We supply fixture parts to machine builders, who fit them into their own feeding, clamping and ejecting stations. They ask us for a mini pneumatic cylinder that goes straight into a panel, and we have none.

1. Volume is 5,000 a year. Works cost is to stay under 12 euros each, packed.
2. Bore 15 mm and stroke 20 mm, +1.0/0. Our customers order by these two figures.
3. At 5 bar it moves a working load of 62 N outward and 45 N on the way back.
4. It runs at up to 500 mm/s, and at that speed stops a load of 0.4 kg at either end without help. The customer's machine guides the load.
5. Supply is filtered air at up to 7 bar, with proof at 10.5 bar. Surroundings are -10 to 70 °C, with some coolant mist.
6. It mounts by an M14 x 1 thread through a panel up to 5 mm thick, with a hole of 14.2 to 14.5 mm. Whatever clamps it there comes with it.
7. The load screws onto an M5 x 0.8 male thread at least 10 mm long, which must bear 1.5 N m. The means of locking the load comes with it.
8. Air connections are M5 x 0.8, all on one side. Customers' fittings have 3.5 mm of thread and seal on a flat 8 mm across. The connections must stay clean until installation.
9. Customers add round 4 mm reed switches, on whichever side they can reach, to sense both end positions. The switch holders use M3 screws.
10. Drawn in, it is no longer than 80 mm overall. Across, it stays within 25 x 32 mm with everything that we ship on it. Mass is at most 160 g.
11. It shows its type and greatest pressure.

## Design

**What 5 bar and 15 mm give**

The bore has an area of π × 15²/4 = 177 mm², so 5 bar pushes with 88 N and 7 bar with 124 N. The outward load of 62 N leaves 26 N for seal friction.

A spring could bring the rod back through a single port. It would have to give at least 45 N over the whole stroke, which leaves 88 - 45 = 43 N outward against the 62 N needed. So air drives both ways. With a 6 mm rod the return area is 148 mm² and the pull is 74 N, 29 N above the load.

The load carries 0.5 × 0.4 × 0.5² = 0.05 J into each stop. At 7 bar the air adds about 124 × 0.00045 = 0.06 J while the bumper squashes by an estimated 0.45 mm. I rely on a rubber-like bumper for both, still to be proved, and leave out adjustable air cushions with their needle screws.

**One brass body instead of a tube with two ends**

A round tube needs a ported piece at each end, two sealed joints and a strap for the switches. A single body, bored from the rear, carries the ports, mount and switch seats with one sealed joint. The cost limit settles it.

The body starts as a drawn section: a block 20 mm wide, a 10 mm rib for the ports, and a switch channel on each side of the rib. The bar is sawn, turned at both ends, drilled, tapped and nickel plated against the coolant mist. Drawing puts the full-length shapes in the bar, so they need no milling.

Aluminium would cut the body's 10.9 cm³ from about 93 g to 30 g. It would also want a pressed-in bush for the rod. C360 brass cuts freely and guides the greased rod itself, in a reamed and nickel-plated hole, and 160 g has room for it. Steel would shield the switches from a magnet.

The plain face lies 9 mm from the axis. That leaves 1.5 mm of wall over the bore and 1.0 mm over the cover's 16 mm seat. At proof pressure the seat wall sees 1.05 × 8/1.0 = 8.4 MPa.

**Closing the rear in 7.4 mm**

A screwed cover must let the piston seal through, which calls for about M17 x 1. Its root would leave 0.5 mm at the plain face, and it would need chasing and locking. A DIN 472 circlip in a 16.8 mm groove leaves 0.6 mm and snaps in.

The length adds up from the panel shoulder: front wall at 3.5 mm, travel 20.5, piston stack with bumpers 14.1, cover 4.9, circlip 1 and rim 1.5, in all 45.5 mm. The travel sits in the middle of the stroke tolerance.

The cover can move 0.35 mm forward. Pushed home, it leaves the circlip groove clear by 0.2 mm.

**Getting the piston seal past the rear port**

The seal enters from the rear and must pass the drilling of the rear port, whose edge could cut it. The bore there is opened to 15.6 mm. The seal's free crest is 15.4 mm, so it passes with 0.1 mm to spare all round. A 20 degree cone then squeezes it into the 15 mm bore, where it stays between the two port drillings over the whole stroke.

Each M5 port continues as a 1.2 mm drilling. At 500 mm/s the air in it moves at 0.5 × 177/1.13 = 78 m/s, far below the speed of sound.

**Piston, magnet and bumpers on one rod**

The piston screws onto an M4 stub and clamps the magnet retainer against the rod's shoulder. The thread has 4.4 mm of full engagement and thread lock. At 0.6 N m it preloads the joint to about 0.6/(0.2 × 0.004) = 750 N.

The bonded neodymium ring is brittle, so it is not clamped. It sits on an 8.8 mm hub with 0.2 mm of play along and across. Piston and retainer are turned brass, and their 14.9 mm lands guide the rod's inner end.

A urethane bumper snaps over a collar at each end of the stack. I estimate that it squashes by up to 0.45 mm with a peak of up to 550 N, still to be tested. The collars have 1 mm of room. Grooves in the bumper let air under it, so that the whole piston area works at the start of a stroke.

**The rod and its seal**

The rod is 303 stainless, turned at both ends, with the sliding length ground centreless to 5.970 to 5.982 mm. It runs in a 6 H7 hole, 6.6 mm long, reamed in the nose.

The neck behind the load thread is 4 mm. At 1.5 N m it sees 16 × 1,500/(π × 4³) = 119 MPa in shear, equal to 207 MPa in tension. The thread's core, no thinner, also carries about 1.5/(0.2 × 0.005) = 1,500 N from tightening, or 119 MPa, which makes at most √(207² + 119²) = 239 MPa. Cold-drawn bar yields at 400 MPa.

The U-cup could sit in an open recess behind a screwed or sprung ring. I use a closed groove behind a 6.3 mm lip, which saves that piece. The price is that each seal is folded in by hand.

**What the customer touches**

- The nose is 10 mm long. A 5 mm panel and a 4 mm nut use 9 mm of it.
- The load thread is 12.5 mm long. Two bought thin nuts, locked against each other, leave about 6 mm for the load. The rod has no flats, so these nuts also hold it while the load is tightened.
- The rib's top is flat over 8.4 mm, for the fittings. Hoses run from there to the customer's five-port valve and flow controls. There is no wiring in the cylinder.
- A 4 mm switch lies 0.6 mm behind the channel's lip and 0.4 mm under the M3 holder screw, so the screw keeps it in.
- Two moulded polyethylene plugs close the ports and pull out by hand.
- A polyester label sits on one side flat.

**Order of assembly, and of repair**

Seal, magnet and rear bumper go on the piston. The front bumper goes on the retainer, which slides onto the rod with an O-ring behind it, and the piston is screwed on by its slot. The rod seal is folded into the nose. The greased rod then goes in from the rear, and its 35 degree taper opens the seal. Cover and circlip follow, then a test for leaks and travel, then nuts, plugs and label.

For repair, take off the rod nuts, circlip and cover, and everything that moves comes out at the rear.

**Check against the brief**

1. Cost: not costed; parts, assembly and packing must be priced at 5,000 a year before release. The drawn section, the rod bearing in the body, the closed seal groove and the circlip serve it.
2. Bore 15 mm: met. Stroke: 20.5 mm by design; to be tested, since the bumpers give under load.
3. Loads of 62 and 45 N: to be tested. There is 26 and 29 N for friction, against an estimated 20 N when dry.
4. Speed and stopping 0.4 kg: to be tested.
5. Pressure: the walls see 8.4 MPa at 10.5 bar, and C360 yields above 100 MPa. But the rod and piston seals are rated at 10 bar, so their maker must clear them for 10.5 bar, or they must give way to seals that are rated for it. Proof is then to be tested. Temperature and mist: to be tested.
6. Panel mount: met, at 5 mm too.
7. Load thread: met, 12.5 mm long against 10 mm, and at most 239 MPa at 1.5 N m against 400 MPa.
8. Ports: met, with 4 mm of full thread for 3.5 mm and a flat of 8.4 mm for 8 mm. The plugs' hold is to be tested.
9. Switches: fit met on both sides. Switching is to be tested.
10. Size: met, within 80 mm and 25 x 32 mm. It is 69.5 mm long drawn in, 21.5 mm wide over the nut's corners, and 28.5 mm high with a nut corner down and a plug left 1 mm proud. Mass: estimated at under 140 g, to be weighed.
11. Marking: the label is there; its print is still to be set.

The weak spots stay open. The wall over the circlip groove is only 0.6 mm, the nuts are thin, and the rod takes little side load. I have yet to work out the wall's stress in a full-speed stop, the nuts' grip at 1.5 N m and the side load to allow. With the air vented, only seal friction holds the rod.

design.py (build123d, millimetres) builds the pieces and their assembly, and ends with product, the parts list, where each made piece names the folder of its shop programs. Its other words: bodies: what moves as one, the first standing still; joins: how the copies of a body hold; joints: a tree, each at 0 in the pose drawn; loose: taken away before the rest moves; flexible: thin and springy; stops: copies that meet at the end of a range; order: each copy with the way it comes from, and how far; show: about six seconds of the product at work; stands: false if it is held, hung or bolted down; mounted: what a wall, door or bench holds; part_of: the larger machine; yearly: how many are made in a year; spec: the ratings, loads, sizes and flows of such a product; drives: what moves each axis; tools: tool points with their payload; tolerances: datums, sizes and fits that matter, by piece.

FILE: design.py
"""Double-acting pin cylinder, 15 mm bore, 20 mm stroke, M5 ports, magnetic piston.

Each round piece is built along its own z, which points to the rear of the cylinder.
A station is a distance behind the body's shoulder, with the rod drawn in.
"""

import math

from build123d import *


BORE = 15
STROKE = 20  # type 15 x 20 D, held to +1.0 / 0
TRAVEL = STROKE + 0.5  # from stop to stop, in the middle of that band
ROD_D = 6
WORKING_BAR, MOST_BAR, PROOF_BAR = 5, 7, 10.5

# Body: a drawn brass section, with the rib toward its +y
BODY_L = 45.5
BODY_W = 20  # across the side flats
BODY_BASE = 9  # axis to the plain face
BODY_CHAMFER = 3
LIP_Y, LIP_R = 7.5, 1  # the lips of the switch channels
RIB_TOP, RIB_R = 15.5, 0.8
RIB_W = 10
# A round reed switch of 4 mm lies 0.6 behind the lip and 0.4 under its holder's screw, which so keeps it in;
# the screw's head stands outside the switch, on the holder that is sold with it.
CHANNEL_D, CHANNEL_X, CHANNEL_Y = 4.2, 6.5, 9
NOSE_D, NOSE_PITCH, NOSE_L = 14, 1, 10  # M14 x 1, for a panel hole of 14.2 to 14.5
NOSE_CHAMFER = 0.7
NOSE_RELIEF_D, NOSE_RELIEF_L = 12.6, 1.5
LEAD_IN = 0.3
EDGE = 0.1
DRILL_POINT = 118

# Body, inside
MOUTH_D, MOUTH_L = 6.3, 1.5  # the nose lip clears the rod
GLAND_D, GLAND_L = 9, 2.5  # the rod seal's groove
GLAND_AT = MOUTH_L - NOSE_L
BORE_AT = 3.5  # the front wall
RECESS_D, RECESS_L = 9, 2  # room for the collar in the front wall, down to the drill's cone
BORE_END, ENTRY_ANGLE = 36.8, 20  # the cone that leads the piston seal in, ahead of the rear airway
ENTRY_D = BORE + 0.6  # the piston seal passes the rear airway without touching it
ENTRY_AT = BORE_END + (ENTRY_D - BORE) / 2 / math.tan(math.radians(ENTRY_ANGLE))
SEAT_D, SEAT_AT = 16, 39.5  # the cover's seat and its shoulder
CLIP_GROOVE_D, CLIP_GROOVE_W, CLIP_EDGE = 16.8, 1.15, 1.2  # DIN 472, 16 x 1: the width lies within 1.1 H13
CLIP_GROOVE_END = BODY_L - LEAD_IN - CLIP_EDGE
CLIP_GROOVE_AT = CLIP_GROOVE_END - CLIP_GROOVE_W
GASKET_RAMP_D, GASKET_RAMP_ANGLE = 16.5, 30  # leads the cover gasket out of the circlip groove

# Ports and switch holder screws
PORT_AT = (6, 38.5)
PORT_D, PORT_PITCH = 5, 0.8  # M5 x 0.8, for fittings that seal on the rib's top
PORT_THREAD_L = 5.2  # 4 of full thread and the tap's lead
PORT_CORE_D, PORT_CORE_L, PORT_POINT = PORT_D - PORT_PITCH, 6.4, 140
PORT_SINK_D = 5.2
AIRWAY_D = 1.2
HOLDER_AT, HOLDER_Y = (13.5, 29.5), 12.8
HOLDER_D, HOLDER_PITCH, HOLDER_SINK_D = 3, 0.5, 3.4  # M3

# Seals and the magnet
SEAL_BORE, SEAL_W, SEAL_WAIST, SEAL_PRELOAD = 10, 1.3, 0.7, 0.2  # the piston seal, with its crest drawn free
COVER_GASKET = (14, 1)  # bore x cord
PISTON_GASKET = (4.5, 1)  # bore x cord
GASKET_GROOVE_W, GASKET_GROOVE_DEPTH = 1.5, 0.75
CUP_L, CUP_LIP, CUP_PRELOAD = 2.1, 0.4, 0.15  # the rod seal, with its lips drawn free
MAGNET_D, MAGNET_BORE, MAGNET_T = 14, 9, 3

# Bumper
BUMPER_D, BUMPER_T = 13, 1.5
BUMPER_VENT_W, BUMPER_VENT_DEPTH = 1.5, 0.4  # lets air under a seated bumper
NECK_D, COLLAR_D, COLLAR_L = 7, 8.2, 1.5  # each bumper snaps over a collar
BUMPER_BORE = NECK_D - 0.2  # it stays stretched on its neck

# Magnet retainer
PISTON_D = BORE - 0.1  # the lands guide the rod's inner end
RETAINER_STEP_L, RETAINER_LAND = 1.5, 2  # the step keeps the front airway open
RETAINER_L = COLLAR_L + BUMPER_T + RETAINER_STEP_L + RETAINER_LAND

# Piston
HUB_D, HUB_L = MAGNET_BORE - 0.2, MAGNET_T + 0.2  # the brittle magnet is never pressed or clamped
PISTON_LAND, SEAL_GROOVE_W = 1.4, SEAL_W + 0.3
PISTON_BACK = HUB_L + 2 * PISTON_LAND + SEAL_GROOVE_W
PISTON_L = PISTON_BACK + BUMPER_T + COLLAR_L
PILOT_D, PILOT_L = 4.5, 3.5  # plain bore that centres piston and retainer on the rod
GASKET_RECESS_D = PILOT_D + 2 * GASKET_GROOVE_DEPTH
SLOT_W, SLOT_DEPTH = 1.2, 1  # for a screwdriver

# Stations of the moving parts
RETAINER_AT = BORE_AT + TRAVEL - COLLAR_L
PISTON_AT = RETAINER_AT + RETAINER_L
COVER_AT = PISTON_AT + PISTON_BACK + BUMPER_T

# Piston rod
ROD_OUT = 24  # tip to shoulder, drawn in
ROD_PLAY = 0.03  # at the low limit of the rod, which stays within the 6 h9 that its seal is made for
TIP_D, TIP_PITCH, TIP_L = 5, 0.8, 12.5  # M5 x 0.8
TIP_RELIEF_D, TIP_RELIEF_L = 4, 0.4
TAPER_ANGLE = 35  # opens the rod seal at assembly
PILOT_PLAY = 0.02
STUB_D, STUB_PITCH = 4, 0.7  # M4
STUB_PLAIN_L, STUB_L = 9.5, 15.7
STUB_RELIEF_D, STUB_RELIEF_L = 3, 0.8
ROD_SHOULDER = ROD_OUT + RETAINER_AT
ROD_L = ROD_SHOULDER + STUB_L

# Circlip, DIN 472 16 x 1
CLIP_T, CLIP_B, CLIP_LUG, CLIP_HOLE, CLIP_GAP = 1, 2, 3.8, 1.7, 4.2
CLIP_AT = CLIP_GROOVE_END - CLIP_T

# Head cover
COVER_D = SEAT_D - 0.05
COVER_L = CLIP_AT - COVER_AT
COVER_RECESS_L = COLLAR_L + 1  # the collar stays clear when the bumper is squashed
COVER_PLAY = 0.35  # pushed home on its shoulder, the cover leaves the whole circlip groove free
COVER_SPIGOT_L = SEAT_AT + COVER_PLAY - COVER_AT  # rear port air passes round the spigot
COVER_BACK_LAND = 0.8
COVER_GROOVE_AT = COVER_L - COVER_BACK_LAND - GASKET_GROOVE_W

# Nuts
MOUNT_NUT_AF, MOUNT_NUT_CORNERS, MOUNT_NUT_T, MOUNT_NUT_GAP = 19, 21.5, 4, 0.3
NUT_CHAMFER_ANGLE = 30
ROD_NUT_AF, ROD_NUT_T = 8, 3.2  # JIS B 1181 class 3, M5
ROD_NUT_AT, ROD_NUT_TURN = -17.5, 18
FLAT_UP = 30  # turns a flat of a nut upward

# Port plug
PLUG_FLANGE_D, PLUG_FLANGE_T = 5.6, 0.8
PLUG_PIP_D, PLUG_PIP_H = 2.4, 0.4
PLUG_EDGE_R = 0.3
PLUG_ROOT_D = PORT_CORE_D + 0.2  # the taper wedges into the crests of the M5 port, which are 4.2 across
PLUG_TIP_D, PLUG_L = PORT_CORE_D - 0.1, 3  # it grips two crests only, so that fingers can pull it
PLUG_HOLLOW_D, PLUG_MOUTH_D = 2.4, 2.5
PLUG_PULL = 12  # the plugs come out before the air is connected
PLUG_PROUD = (1, 0)

# Type label; its print is left off
LABEL_L, LABEL_W, LABEL_T, LABEL_R = 26, 6, 0.1, 0.8
LABEL_AT, LABEL_Y = 18.5, 2.5

AXIS_Z = BODY_W / 2 + LABEL_T
ON_FLOOR = (Align.CENTER, Align.CENTER, Align.MIN)


def run(rise, angle):
    """Length of a cone that rises so far at this angle to its axis."""
    return rise / math.tan(math.radians(angle))


def circles(part, d, *heights):
    """The circular edges of this diameter at these heights."""
    return [e for e in part.edges().filter_by(GeomType.CIRCLE)
            if abs(2 * e.radius - d) < 1e-4 and any(abs(e.arc_center.Z - z) < 1e-4 for z in heights)]


def body_section():
    """The drawn bar: a chamfered block, a rib, and a switch channel on each side of the rib."""
    with BuildSketch() as section:
        with Locations((0, -BODY_BASE)):
            Rectangle(BODY_W, BODY_BASE + LIP_Y, align=(Align.CENTER, Align.MIN))
        chamfer(section.vertices().group_by(Axis.Y)[0], BODY_CHAMFER)
        fillet(section.vertices().group_by(Axis.Y)[-1], LIP_R)
        Rectangle(RIB_W, RIB_TOP, align=(Align.CENTER, Align.MIN))
        Rectangle(2 * CHANNEL_X, CHANNEL_Y, align=(Align.CENTER, Align.MIN))
        fillet(section.vertices().group_by(Axis.Y)[-1], RIB_R)
        with Locations((-CHANNEL_X, CHANNEL_Y), (CHANNEL_X, CHANNEL_Y)):
            Circle(CHANNEL_D / 2, mode=Mode.SUBTRACT)
    return section.sketch


def make_body():
    recess_floor = BORE_AT - RECESS_L
    section = body_section()
    with BuildPart() as body:
        extrude(section, BODY_L)
        with BuildSketch(Plane.XZ):  # threaded nose with its relief
            Polygon((0, -NOSE_L), (NOSE_D / 2 - NOSE_CHAMFER, -NOSE_L), (NOSE_D / 2, NOSE_CHAMFER - NOSE_L),
                    (NOSE_D / 2, -NOSE_RELIEF_L), (NOSE_RELIEF_D / 2, -NOSE_RELIEF_L),
                    (NOSE_RELIEF_D / 2, 0), (0, 0), align=None)
        revolve(axis=Axis.Z)
        with BuildSketch(Plane.XZ):  # mouth, rod bearing, recess, bore, entry and cover seat
            Polygon((0, -NOSE_L), (MOUTH_D / 2, -NOSE_L), (MOUTH_D / 2, GLAND_AT), (ROD_D / 2, GLAND_AT),
                    (ROD_D / 2, recess_floor - run((RECESS_D - ROD_D) / 2, DRILL_POINT / 2)),
                    (RECESS_D / 2, recess_floor), (RECESS_D / 2, BORE_AT), (BORE / 2, BORE_AT),
                    (BORE / 2, BORE_END), (ENTRY_D / 2, ENTRY_AT), (ENTRY_D / 2, SEAT_AT), (SEAT_D / 2, SEAT_AT),
                    (SEAT_D / 2, CLIP_GROOVE_AT - run((GASKET_RAMP_D - SEAT_D) / 2, GASKET_RAMP_ANGLE)),
                    (GASKET_RAMP_D / 2, CLIP_GROOVE_AT), (SEAT_D / 2, CLIP_GROOVE_END),
                    (SEAT_D / 2, BODY_L), (0, BODY_L), align=None)
        revolve(axis=Axis.Z, mode=Mode.SUBTRACT)
        with Locations((0, 0, GLAND_AT)):
            Cylinder(GLAND_D / 2, GLAND_L, align=ON_FLOOR, mode=Mode.SUBTRACT)
        with Locations((0, 0, CLIP_GROOVE_AT)):
            Cylinder(CLIP_GROOVE_D / 2, CLIP_GROOVE_W, align=ON_FLOOR, mode=Mode.SUBTRACT)
        chamfer(circles(body, MOUTH_D, -NOSE_L), LEAD_IN)
        chamfer(circles(body, SEAT_D, BODY_L), LEAD_IN)
        for z in PORT_AT:  # port thread, core hole and airway
            with BuildSketch(Plane((0, RIB_TOP, z), x_dir=(1, 0, 0), z_dir=(0, 0, -1))):
                Polygon((0, 0), (PORT_SINK_D / 2, 0), (PORT_D / 2, (PORT_SINK_D - PORT_D) / 2),
                        (PORT_D / 2, PORT_THREAD_L), (PORT_CORE_D / 2, PORT_THREAD_L), (PORT_CORE_D / 2, PORT_CORE_L),
                        (AIRWAY_D / 2, PORT_CORE_L + run((PORT_CORE_D - AIRWAY_D) / 2, PORT_POINT / 2)),
                        (AIRWAY_D / 2, RIB_TOP), (0, RIB_TOP), align=None)
            revolve(axis=Axis((0, 0, z), (0, 1, 0)), mode=Mode.SUBTRACT)
        for side in (-1, 1):  # switch holder threads, through the rib
            with Locations(*[Plane((side * RIB_W / 2, HOLDER_Y, z), z_dir=(side, 0, 0)) for z in HOLDER_AT]):
                CounterSinkHole(HOLDER_D / 2, HOLDER_SINK_D / 2, RIB_W, counter_sink_angle=90)
    return body.part


def make_piston_rod():
    r, pilot_r = (ROD_D - ROD_PLAY) / 2, (PILOT_D - PILOT_PLAY) / 2
    tip_flank, stub_flank = (TIP_D - TIP_RELIEF_D) / 2, (STUB_D - STUB_RELIEF_D) / 2
    taper_at = TIP_L + TIP_RELIEF_L
    relief_at = ROD_SHOULDER + STUB_PLAIN_L
    with BuildPart() as rod:
        with BuildSketch(Plane.XZ):
            Polygon((0, 0), (TIP_RELIEF_D / 2, 0), (TIP_D / 2, tip_flank),  # load thread
                    (TIP_D / 2, TIP_L - tip_flank), (TIP_RELIEF_D / 2, TIP_L), (TIP_RELIEF_D / 2, taper_at),
                    (r, taper_at + run(r - TIP_RELIEF_D / 2, TAPER_ANGLE)), (r, ROD_SHOULDER),  # sliding length
                    (pilot_r, ROD_SHOULDER), (pilot_r, relief_at - (PILOT_D - STUB_RELIEF_D) / 2), (STUB_RELIEF_D / 2, relief_at),
                    (STUB_RELIEF_D / 2, relief_at + STUB_RELIEF_L), (STUB_D / 2, relief_at + STUB_RELIEF_L + stub_flank),
                    (STUB_D / 2, ROD_L - stub_flank), (STUB_RELIEF_D / 2, ROD_L), (0, ROD_L), align=None)  # piston thread
        revolve(axis=Axis.Z)
    return rod.part


def make_magnet_retainer():
    step_at = COLLAR_L + BUMPER_T
    land_at = step_at + RETAINER_STEP_L
    with BuildPart() as retainer:
        with BuildSketch(Plane.XZ):
            Polygon((0, 0), (COLLAR_D / 2, 0), (COLLAR_D / 2, COLLAR_L), (NECK_D / 2, COLLAR_L), (NECK_D / 2, step_at),
                    (BUMPER_D / 2, step_at), (BUMPER_D / 2, land_at), (PISTON_D / 2, land_at),
                    (PISTON_D / 2, RETAINER_L), (0, RETAINER_L), align=None)
        revolve(axis=Axis.Z)
        Hole(PILOT_D / 2)
        chamfer(circles(retainer, COLLAR_D, 0), (COLLAR_D - NECK_D) / 2)
        chamfer(circles(retainer, PISTON_D, land_at, RETAINER_L) + circles(retainer, PILOT_D, 0), LEAD_IN)
    return retainer.part


def make_piston():
    groove_at = HUB_L + PISTON_LAND
    collar_at = PISTON_BACK + BUMPER_T
    with BuildPart() as piston:
        with BuildSketch(Plane.XZ):
            Polygon((0, 0), (HUB_D / 2, 0), (HUB_D / 2, HUB_L), (PISTON_D / 2, HUB_L), (PISTON_D / 2, PISTON_BACK),
                    (NECK_D / 2, PISTON_BACK), (NECK_D / 2, collar_at), (COLLAR_D / 2, collar_at),
                    (COLLAR_D / 2, PISTON_L), (0, PISTON_L), align=None)
            with Locations((SEAL_BORE / 2, groove_at)):
                Rectangle(PISTON_D, SEAL_GROOVE_W, align=Align.MIN, mode=Mode.SUBTRACT)
        revolve(axis=Axis.Z)
        Hole(STUB_D / 2)  # M4
        with Locations(Plane.YX):  # gasket recess and pilot
            CounterBoreHole(PILOT_D / 2, GASKET_RECESS_D / 2, GASKET_GROOVE_W, PILOT_L)
        chamfer(circles(piston, COLLAR_D, PISTON_L), (COLLAR_D - NECK_D) / 2)
        chamfer(circles(piston, PISTON_D, HUB_L, PISTON_BACK) + circles(piston, HUB_D, 0)
                + circles(piston, GASKET_RECESS_D, 0), LEAD_IN)
        with Locations((0, 0, PISTON_L - SLOT_DEPTH)):
            Box(PISTON_D, SLOT_W, SLOT_DEPTH, align=ON_FLOOR, mode=Mode.SUBTRACT)
    return piston.part


def make_head_cover():
    with BuildPart() as cover:
        with BuildSketch(Plane.XZ):
            Polygon((0, 0), (BUMPER_D / 2, 0), (BUMPER_D / 2, COVER_SPIGOT_L), (COVER_D / 2, COVER_SPIGOT_L),
                    (COVER_D / 2, COVER_L), (0, COVER_L), align=None)
            with Locations((SEAT_D / 2 - GASKET_GROOVE_DEPTH, COVER_GROOVE_AT)):
                Rectangle(COVER_D, GASKET_GROOVE_W, align=Align.MIN, mode=Mode.SUBTRACT)
        revolve(axis=Axis.Z)
        Cylinder(RECESS_D / 2, COVER_RECESS_L, align=ON_FLOOR, mode=Mode.SUBTRACT)
        chamfer(circles(cover, COVER_D, COVER_SPIGOT_L, COVER_L), EDGE)
    return cover.part


def hexagon_nut(across_flats, thick, thread_d, sink, blunt_to=None):
    """A nut with both faces chamfered and countersunk; two flats face y. blunt_to: the diameter its corners are turned to."""
    drop = across_flats / 2 * math.tan(math.radians(NUT_CHAMFER_ANGLE))
    with BuildPart() as nut:
        with BuildSketch():
            RegularPolygon(across_flats / 2, 6, major_radius=False)
            if blunt_to:
                Circle(blunt_to / 2, mode=Mode.INTERSECT)
        extrude(amount=thick)
        for face, inward in ((0, 1), (thick, -1)):
            with BuildSketch(Plane.XZ):
                rim = across_flats / 2 - EDGE
                Polygon((rim, face), (rim + across_flats / 2, face), (rim + across_flats / 2, face + inward * drop), align=None)
            revolve(axis=Axis.Z, mode=Mode.SUBTRACT)
        Hole(thread_d / 2)
        chamfer(circles(nut, thread_d, 0, thick), sink)
    return nut.part


def make_mounting_nut():
    return hexagon_nut(MOUNT_NUT_AF, MOUNT_NUT_T, NOSE_D, EDGE, MOUNT_NUT_CORNERS)


def make_rod_nut():
    return hexagon_nut(ROD_NUT_AF, ROD_NUT_T, TIP_D, EDGE)


def make_bumper():
    with BuildPart() as bumper:
        Cylinder(BUMPER_D / 2, BUMPER_T, align=ON_FLOOR)
        Hole(BUMPER_BORE / 2)
        with Locations((0, 0, 0), Location((0, 0, BUMPER_T), (0, 0, 90))):  # vents on both faces: it fits either way round
            Box(2 * BUMPER_D, BUMPER_VENT_W, 2 * BUMPER_VENT_DEPTH, mode=Mode.SUBTRACT)
    return bumper.part


def make_port_plug():
    """The flange's underside is z = 0; the hollow shank points to -z."""
    with BuildPart() as plug:
        with BuildSketch(Plane.XZ):
            Polygon((0, 0), (PLUG_HOLLOW_D / 2, 0), (PLUG_MOUTH_D / 2, -PLUG_L),
                    (PLUG_TIP_D / 2, -PLUG_L), (PLUG_ROOT_D / 2, 0), (PLUG_FLANGE_D / 2, 0),
                    (PLUG_FLANGE_D / 2, PLUG_FLANGE_T), (PLUG_PIP_D / 2, PLUG_FLANGE_T),
                    (PLUG_PIP_D / 2, PLUG_FLANGE_T + PLUG_PIP_H), (0, PLUG_FLANGE_T + PLUG_PIP_H), align=None)
        revolve(axis=Axis.Z)
        fillet(circles(plug, PLUG_FLANGE_D, PLUG_FLANGE_T) + circles(plug, PLUG_PIP_D, PLUG_FLANGE_T + PLUG_PIP_H), PLUG_EDGE_R)
    return plug.part


def make_label():
    with BuildPart() as label:
        with BuildSketch():
            RectangleRounded(LABEL_L, LABEL_W, LABEL_R)
        extrude(amount=LABEL_T)
    return label.part


def make_rod_seal():
    """A U-cup with its heel on z = 0 and its lips toward the pressure."""
    inner, outer = ROD_D / 2, GLAND_D / 2
    with BuildPart() as cup:
        with BuildSketch(Plane.XZ):
            Polygon((inner + EDGE, 0), (outer - EDGE, 0), (outer - EDGE, CUP_L / 3), (outer + CUP_PRELOAD, CUP_L - LEAD_IN),
                    (outer - EDGE, CUP_L), (outer - CUP_LIP, CUP_L), ((inner + outer) / 2, CUP_L / 2),
                    (inner + CUP_LIP, CUP_L), (inner + EDGE, CUP_L), (inner - CUP_PRELOAD, CUP_L - LEAD_IN),
                    (inner + EDGE, CUP_L / 3), align=None)
        revolve(axis=Axis.Z)
    return cup.part


def make_piston_seal():
    """Two beads and a waist between them that gives, so that the crest presses lightly; it seals both ways."""
    foot, crest = (SEAL_BORE + SEAL_W) / 2, (BORE - SEAL_W) / 2 + SEAL_PRELOAD
    with BuildPart() as seal:
        with BuildSketch(Plane.XZ):
            with Locations((foot, 0), (crest, 0)):
                Circle(SEAL_W / 2)
            with Locations((foot, 0)):
                Rectangle(crest - foot, SEAL_WAIST, align=(Align.MIN, Align.CENTER))
        revolve(axis=Axis.Z)
    return seal.part


def o_ring(bore, cord):
    with BuildPart() as ring:
        Torus((bore + cord) / 2, cord / 2)
    return ring.part


def make_cover_gasket():
    return o_ring(*COVER_GASKET)


def make_piston_gasket():
    return o_ring(*PISTON_GASKET)


def make_magnet_ring():
    with BuildPart() as magnet:
        Cylinder(MAGNET_D / 2, MAGNET_T, align=ON_FLOOR)
        Hole(MAGNET_BORE / 2)
        chamfer(magnet.edges().filter_by(GeomType.CIRCLE), LEAD_IN)
    return magnet.part


def make_circlip():
    outer = CLIP_GROOVE_D / 2
    reach, across = outer - CLIP_LUG + CLIP_HOLE, CLIP_GAP / 2 + CLIP_HOLE
    turn = math.asin(across / reach)
    with BuildPart() as ring:
        with BuildSketch() as flat:
            Circle(outer + CLIP_B)
            with Locations((0, -0.2 * CLIP_B)):  # the ring thins toward its lugs
                Circle(outer - 0.8 * CLIP_B, mode=Mode.SUBTRACT)
            with Locations(Location((0, 0, 0), (0, 0, math.degrees(turn)))):
                with Locations((-CLIP_GAP / 4, -outer)):
                    Rectangle(2 * CLIP_HOLE + CLIP_GAP / 2, 2 * CLIP_LUG)
            mirror(about=Plane.YZ)
            Circle(outer, mode=Mode.INTERSECT)
            Rectangle(CLIP_GAP, 2 * outer, align=(Align.CENTER, Align.MAX), mode=Mode.SUBTRACT)
            fillet(flat.vertices(), 0.2 * CLIP_B)
            with Locations(*[(side * across, -reach * math.cos(turn)) for side in (-1, 1)]):  # for the pliers
                Circle(CLIP_HOLE / 2, mode=Mode.SUBTRACT)
        extrude(amount=CLIP_T)
    return ring.part


def station(x, turn=0):
    """A place on the cylinder's axis: the piece's z points to the rear, its y toward the rib."""
    return Plane((x, 0, AXIS_Z), x_dir=(0, 0, 1), z_dir=(1, 0, 0)).location * Rot(0, 0, turn)


def port(x, out=0):
    """A point on a port's axis, so far outside the rib's top."""
    return [x, -RIB_TOP - out, AXIS_Z]


if __name__ == "__main__":
    bumper, rod_nut, plug = make_bumper(), make_rod_nut(), make_port_plug()
    assembly = Compound(children=[
        station(0) * make_body(),  # Body-1
        station(GLAND_AT) * make_rod_seal(),  # Rod seal-1
        station(-ROD_OUT) * make_piston_rod(),  # Piston rod-1
        station(RETAINER_AT) * make_magnet_retainer(),  # Magnet retainer-1
        station(PISTON_AT + GASKET_GROOVE_W / 2) * make_piston_gasket(),  # Piston gasket-1
        station(PISTON_AT + HUB_L - MAGNET_T) * make_magnet_ring(),  # Magnet ring-1
        station(PISTON_AT) * make_piston(),  # Piston-1
        station(PISTON_AT + HUB_L + PISTON_LAND + SEAL_GROOVE_W / 2) * make_piston_seal(),  # Piston seal-1
        *[station(x) * bumper for x in (RETAINER_AT + COLLAR_L, PISTON_AT + PISTON_BACK)],  # Bumper
        station(COVER_AT) * make_head_cover(),  # Head cover-1
        station(COVER_AT + COVER_GROOVE_AT + GASKET_GROOVE_W / 2) * make_cover_gasket(),  # Cover gasket-1
        station(CLIP_AT, 180) * make_circlip(),  # Circlip-1
        station(-MOUNT_NUT_GAP - MOUNT_NUT_T, FLAT_UP) * make_mounting_nut(),  # Mounting nut-1
        station(ROD_NUT_AT + ROD_NUT_T, FLAT_UP) * rod_nut,  # Rod nut-1
        station(ROD_NUT_AT, FLAT_UP + ROD_NUT_TURN) * rod_nut,  # Rod nut-2
        *[Location(port(x, out), (90, 0, 0)) * plug for x, out in zip(PORT_AT, PLUG_PROUD)],  # Port plug
        Pos(LABEL_AT, LABEL_Y, 0) * make_label(),  # Label-1
    ])

FORWARD, REARWARD, OUT_OF_PORT = [-1, 0, 0], [1, 0, 0], [0, -1, 0]
PISTON_AREA = math.pi * BORE ** 2 / 4
PUSH, MOST_PUSH = (PISTON_AREA * bar / 10 for bar in (WORKING_BAR, MOST_BAR))  # newtons


def thread(male, d, pitch, start, end):
    return {"male": male, "d": d, "pitch": pitch, "from": [0, 0, start], "to": [0, 0, end]}


def round_fit(d, z, size, **more):
    """The limits of a diameter at this height of its piece."""
    return {"at": [d / 2, 0, z], "size": size, **more}


def face_place(d, z, within=0.05):
    """The limits of a plane face, which is named by a diameter on it, from its piece's first datum."""
    return {"at": [d / 2, 0, z], "place": within}


product = {
    "name": "Double-acting pneumatic pin cylinder, 15 mm bore x 20 mm stroke",
    "yearly": 5000,
    "pieces": {
        "Body": {"folder": "body", "material": "brass C360", "finish": "nickel",
                 "threads": [thread(True, NOSE_D, NOSE_PITCH, -NOSE_L, -NOSE_RELIEF_L)]},
        # Cold-drawn bar, 400 MPa yield: the neck behind the load thread needs it.
        "Piston rod": {"folder": "piston_rod", "material": "stainless steel 303", "finish": "stainless steel",
                       "threads": [thread(True, TIP_D, TIP_PITCH, 0, TIP_L),
                                   thread(True, STUB_D, STUB_PITCH, ROD_SHOULDER + STUB_PLAIN_L + STUB_RELIEF_L, ROD_L)]},
        "Piston": {"folder": "piston", "material": "brass C360", "finish": "brass",
                   "threads": [thread(False, STUB_D, STUB_PITCH, PILOT_L, PISTON_L)]},
        "Magnet retainer": {"folder": "magnet_retainer", "material": "brass C360", "finish": "brass"},
        "Head cover": {"folder": "head_cover", "material": "brass C360", "finish": "nickel"},
        "Mounting nut": {"folder": "mounting_nut", "material": "brass C360", "finish": "nickel",
                         "threads": [thread(False, NOSE_D, NOSE_PITCH, 0, MOUNT_NUT_T)]},
        "Bumper": {"folder": "bumper", "material": "TPU", "finish": "#d9a441 plastic"},
        "Port plug": {"folder": "port_plug", "material": "LDPE", "finish": "#c8141e plastic"},
        "Label": {"folder": "label", "material": "PET", "finish": "white plastic"},
        "Rod nut": {"bought": "thin hexagon nut JIS B 1181 class 3, M5, 8 x 3.2", "material": "steel", "finish": "nickel",
                    "grams": 0.9, "threads": [thread(False, TIP_D, TIP_PITCH, 0, ROD_NUT_T)]},
        "Rod seal": {"bought": "pneumatic rod seal 6 x 9 x 2.1, NBR u-cup, 10 bar", "material": "rubber NBR",
                     "finish": "black rubber", "grams": 0.07},
        "Piston seal": {"bought": "pneumatic piston seal 15 x 10 x 1.3, NBR, waisted, double-acting, 10 bar",
                        "material": "rubber NBR", "finish": "black rubber", "grams": 0.14},
        "Cover gasket": {"bought": "ORING 14x1", "material": "rubber NBR", "finish": "black rubber"},
        "Piston gasket": {"bought": "ORING 4.5x1", "material": "rubber NBR", "finish": "black rubber"},
        "Magnet ring": {"bought": "ring magnet 14 x 9 x 3, magnetised along, bonded neodymium", "material": "neodymium magnet",
                        "finish": "dark grey paint", "grams": 1.6},
        "Circlip": {"bought": "bore circlip DIN 472 16 x 1, groove 16.8 x 1.1", "material": "spring steel",
                    "finish": "blackened spring steel", "grams": 0.6, "flexible": True},
    },
    "bodies": {
        "barrel": ["Body-1", "Rod seal-1", "Head cover-1", "Cover gasket-1", "Circlip-1", "Mounting nut-1", "Label-1"],
        "rod": ["Piston rod-1", "Magnet retainer-1", "Piston gasket-1", "Magnet ring-1", "Piston-1", "Piston seal-1",
                "Bumper-1", "Bumper-2", "Rod nut-1", "Rod nut-2"],
        "front plug": ["Port plug-1"],
        "rear plug": ["Port plug-2"],
    },
    "joins": [["Piston-1", "Piston rod-1", "glue"],  # the M4 thread carries the load: 0.6 N m, with thread lock
              ["Bumper-1", "Magnet retainer-1", "snap"], ["Bumper-2", "Piston-1", "snap"],
              ["Circlip-1", "Body-1", "snap"], ["Label-1", "Body-1", "glue"]],
    "joints": [
        # Air drives the stroke; the round rod has no key and is free to spin.
        {"name": "stroke", "type": "turn-slide", "on": "barrel", "moves": "rod", "at": [0, 0, AXIS_Z], "axis": FORWARD,
         "range": [0, TRAVEL]},
        {"name": "front plug", "type": "slide", "on": "barrel", "moves": "front plug", "at": port(PORT_AT[0]),
         "axis": OUT_OF_PORT, "range": [0, PLUG_PULL], "loose": True},
        {"name": "rear plug", "type": "slide", "on": "barrel", "moves": "rear plug", "at": port(PORT_AT[1]),
         "axis": OUT_OF_PORT, "range": [0, PLUG_PULL], "loose": True},
    ],
    "stops": [{"joint": "stroke.slide", "at": 0, "between": ["Bumper-2", "Head cover-1"]},
              {"joint": "stroke.slide", "at": TRAVEL, "between": ["Bumper-1", "Body-1"]}],
    # Supply: filtered air, 7 bar at most, from the host's 5/2 valve. The rear port extends the rod, the front port
    # draws it in. There are no electrics; the magnet trips reed switches that the user lays in the channels.
    # rated and peak are the push at 5 and 7 bar before seal friction; the pull is 74 and 104 N
    "drives": [{"joint": "stroke.slide", "by": ["Body-1", "Piston-1"], "rated": round(PUSH), "peak": round(MOST_PUSH),
                "speed": 500, "brake": False}],
    "tools": [{"on": "Piston rod-1", "at": [-ROD_OUT, 0, AXIS_Z], "payload_kg": 0.4}],  # what the bumpers stop at full speed
    "order": [
        {"put": ["Body-1"]},
        {"put": ["Rod seal-1"], "from": FORWARD, "travel": 10},
        {"group": "piston", "steps": [
            {"put": ["Piston-1"]},
            {"put": ["Piston seal-1"], "from": REARWARD, "travel": 10},
            {"put": ["Bumper-2"], "from": REARWARD, "travel": 10},
            {"put": ["Magnet ring-1"], "from": FORWARD, "travel": 10}]},
        {"group": "rod", "steps": [
            {"put": ["Magnet retainer-1"]},
            {"put": ["Bumper-1"], "from": FORWARD, "travel": 10},
            {"put": ["Piston rod-1"], "from": FORWARD, "travel": 20},
            {"put": ["Piston gasket-1"], "from": REARWARD, "travel": 15},
            {"put": ["@piston"], "from": REARWARD, "travel": 15}]},
        {"put": ["@rod"], "from": REARWARD, "travel": 75},
        {"group": "cover", "steps": [
            {"put": ["Head cover-1"]},
            {"put": ["Cover gasket-1"], "from": REARWARD, "travel": 10}]},
        {"put": ["@cover"], "from": REARWARD, "travel": 15},
        {"put": ["Circlip-1"], "from": REARWARD, "travel": 10},
        {"put": ["Mounting nut-1"], "from": FORWARD, "travel": 30},
        {"put": ["Rod nut-1"], "from": FORWARD, "travel": 20},
        {"put": ["Rod nut-2"], "from": FORWARD, "travel": 15},
        {"put": ["Port plug-1", "Port plug-2"], "from": OUT_OF_PORT, "travel": 10},
        {"put": ["Label-1"], "from": [0, 0, -1], "travel": 10},
    ],
    "show": [
        {"move": {"front plug": PLUG_PULL, "rear plug": PLUG_PULL}, "seconds": 1},
        {"move": {"stroke.slide": TRAVEL}, "seconds": 1},
        {"move": {"stroke.slide": 0}, "seconds": 1},
        {"move": {"stroke.slide": TRAVEL}, "seconds": 0.5},
        {"move": {"stroke.slide": 0}, "seconds": 0.5},
        {"move": {"stroke.slide": TRAVEL}, "seconds": 0.5},
        {"move": {"stroke.turn": 180}, "seconds": 1},
        {"move": {"stroke.slide": 0}, "seconds": 0.5},
    ],
    "stands": False,
    "mounted": ["Body-1"],  # by its nose, in a panel up to 5 mm thick
    "part_of": "feeding or clamping fixture",
    "spec": {
        "grams": 140,
        "size": [ROD_OUT + BODY_L, None, BODY_W],
        "celsius": [-10, 70],
        "mates": [["Body-1", "M14x1"], ["Body-1", "M5"], ["Body-1", "M3"], ["Piston rod-1", "M5"]],
        "work": [{"drive": "stroke.slide", "by": "fluid", "out": "stroke.slide", "travel": TRAVEL,
                  "newtons": round(0.7 * PUSH), "rated": round(PUSH)}],
        "loads": [{"in": "Body-1", "bar": PROOF_BAR}, {"joint": "stroke.slide", "newtons": round(MOST_PUSH)}],
        "flows": [
            {"of": "air", "bar": MOST_BAR, "in": port(PORT_AT[0], -PORT_CORE_L),
             "out": [RETAINER_AT, -(BORE + ROD_D) / 4, AXIS_Z], "bore": 1},
            {"of": "air", "bar": MOST_BAR, "in": port(PORT_AT[1], -PORT_CORE_L),
             "out": [COVER_AT + COLLAR_L, 0, AXIS_Z], "bore": 1}],
    },
    # Limits hold after plating: the reamer and the tool offsets allow for 0.005 of nickel on each face.
    "tolerances": {
        "Body": {"general": "ISO 2768-mK", "datums": [[0, HOLDER_Y, BODY_L], [BORE / 2, 0, BODY_L / 2]], "features": [
            round_fit(BORE, BODY_L / 2, "H8", ra=0.4),
            round_fit(ROD_D, -2, "H7", position=0.02, ra=0.8),
            round_fit(GLAND_D, GLAND_AT + GLAND_L / 2, "H9", position=0.05, ra=0.8),
            round_fit(MOUTH_D, GLAND_AT - MOUTH_L / 2, "H10", position=0.05),
            round_fit(ENTRY_D, PORT_AT[1], "H9"),
            round_fit(SEAT_D, SEAT_AT + 1, "H8", ra=0.8),
            round_fit(CLIP_GROOVE_D, CLIP_GROOVE_AT + CLIP_GROOVE_W / 2, "H11"),
            face_place((GASKET_RAMP_D + CLIP_GROOVE_D) / 2, CLIP_GROOVE_AT, 0.025),
            face_place((SEAT_D + CLIP_GROOVE_D) / 2, CLIP_GROOVE_END, 0.025),
            face_place((ENTRY_D + SEAT_D) / 2, SEAT_AT),
            face_place(BUMPER_D, BORE_AT),
            *[{"at": [0, HOLDER_Y, z], "position": 0.2} for z in HOLDER_AT]]},
        "Piston rod": {"general": "ISO 2768-mK",
                       "datums": [[(ROD_D + PILOT_D) / 4, 0, ROD_SHOULDER], [(ROD_D - ROD_PLAY) / 2, 0, ROD_L / 2]], "features": [
            round_fit(ROD_D - ROD_PLAY, ROD_L / 2, [0, 0.012], ra=0.4),
            round_fit(PILOT_D - PILOT_PLAY, ROD_SHOULDER + STUB_PLAIN_L / 2, "h7", position=0.02, ra=0.8)]},
        "Magnet retainer": {"general": "ISO 2768-mK", "datums": [[BUMPER_D / 2, 0, RETAINER_L], [PILOT_D / 2, 0, RETAINER_L / 2]], "features": [
            round_fit(PILOT_D, RETAINER_L / 2, "H7"),
            round_fit(PISTON_D, RETAINER_L - RETAINER_LAND / 2, "h8", position=0.02, ra=0.8),
            face_place((COLLAR_D + BUMPER_D) / 2, COLLAR_L + BUMPER_T)]},
        "Piston": {"general": "ISO 2768-mK",
                   "datums": [[(HUB_D + GASKET_RECESS_D) / 4, 0, 0], [PILOT_D / 2, 0, (GASKET_GROOVE_W + PILOT_L) / 2]], "features": [
            round_fit(PILOT_D, (GASKET_GROOVE_W + PILOT_L) / 2, "H7"),
            *[round_fit(PISTON_D, z, "h8", position=0.02, ra=0.8) for z in (HUB_L + PISTON_LAND / 2, PISTON_BACK - PISTON_LAND / 2)],
            round_fit(SEAL_BORE, HUB_L + PISTON_LAND + SEAL_GROOVE_W / 2, "h8", position=0.03, ra=0.8),
            round_fit(GASKET_RECESS_D, GASKET_GROOVE_W / 2, "H8", ra=0.8),
            round_fit(HUB_D, HUB_L / 2, "h11"),
            face_place(BUMPER_D, HUB_L),
            face_place(BUMPER_D, PISTON_BACK)]},
        "Head cover": {"general": "ISO 2768-mK",
                       "datums": [[BUMPER_D / 2, 0, COVER_L], [COVER_D / 2, 0, (COVER_SPIGOT_L + COVER_GROOVE_AT) / 2]], "features": [
            *[round_fit(COVER_D, z, "h8") for z in ((COVER_SPIGOT_L + COVER_GROOVE_AT) / 2, COVER_L - COVER_BACK_LAND / 2)],
            round_fit(SEAT_D - 2 * GASKET_GROOVE_DEPTH, COVER_GROOVE_AT + GASKET_GROOVE_W / 2, "h8", position=0.03, ra=0.8),
            face_place(BORE, COVER_SPIGOT_L),
            face_place((RECESS_D + BUMPER_D) / 2, 0)]},
    },
}
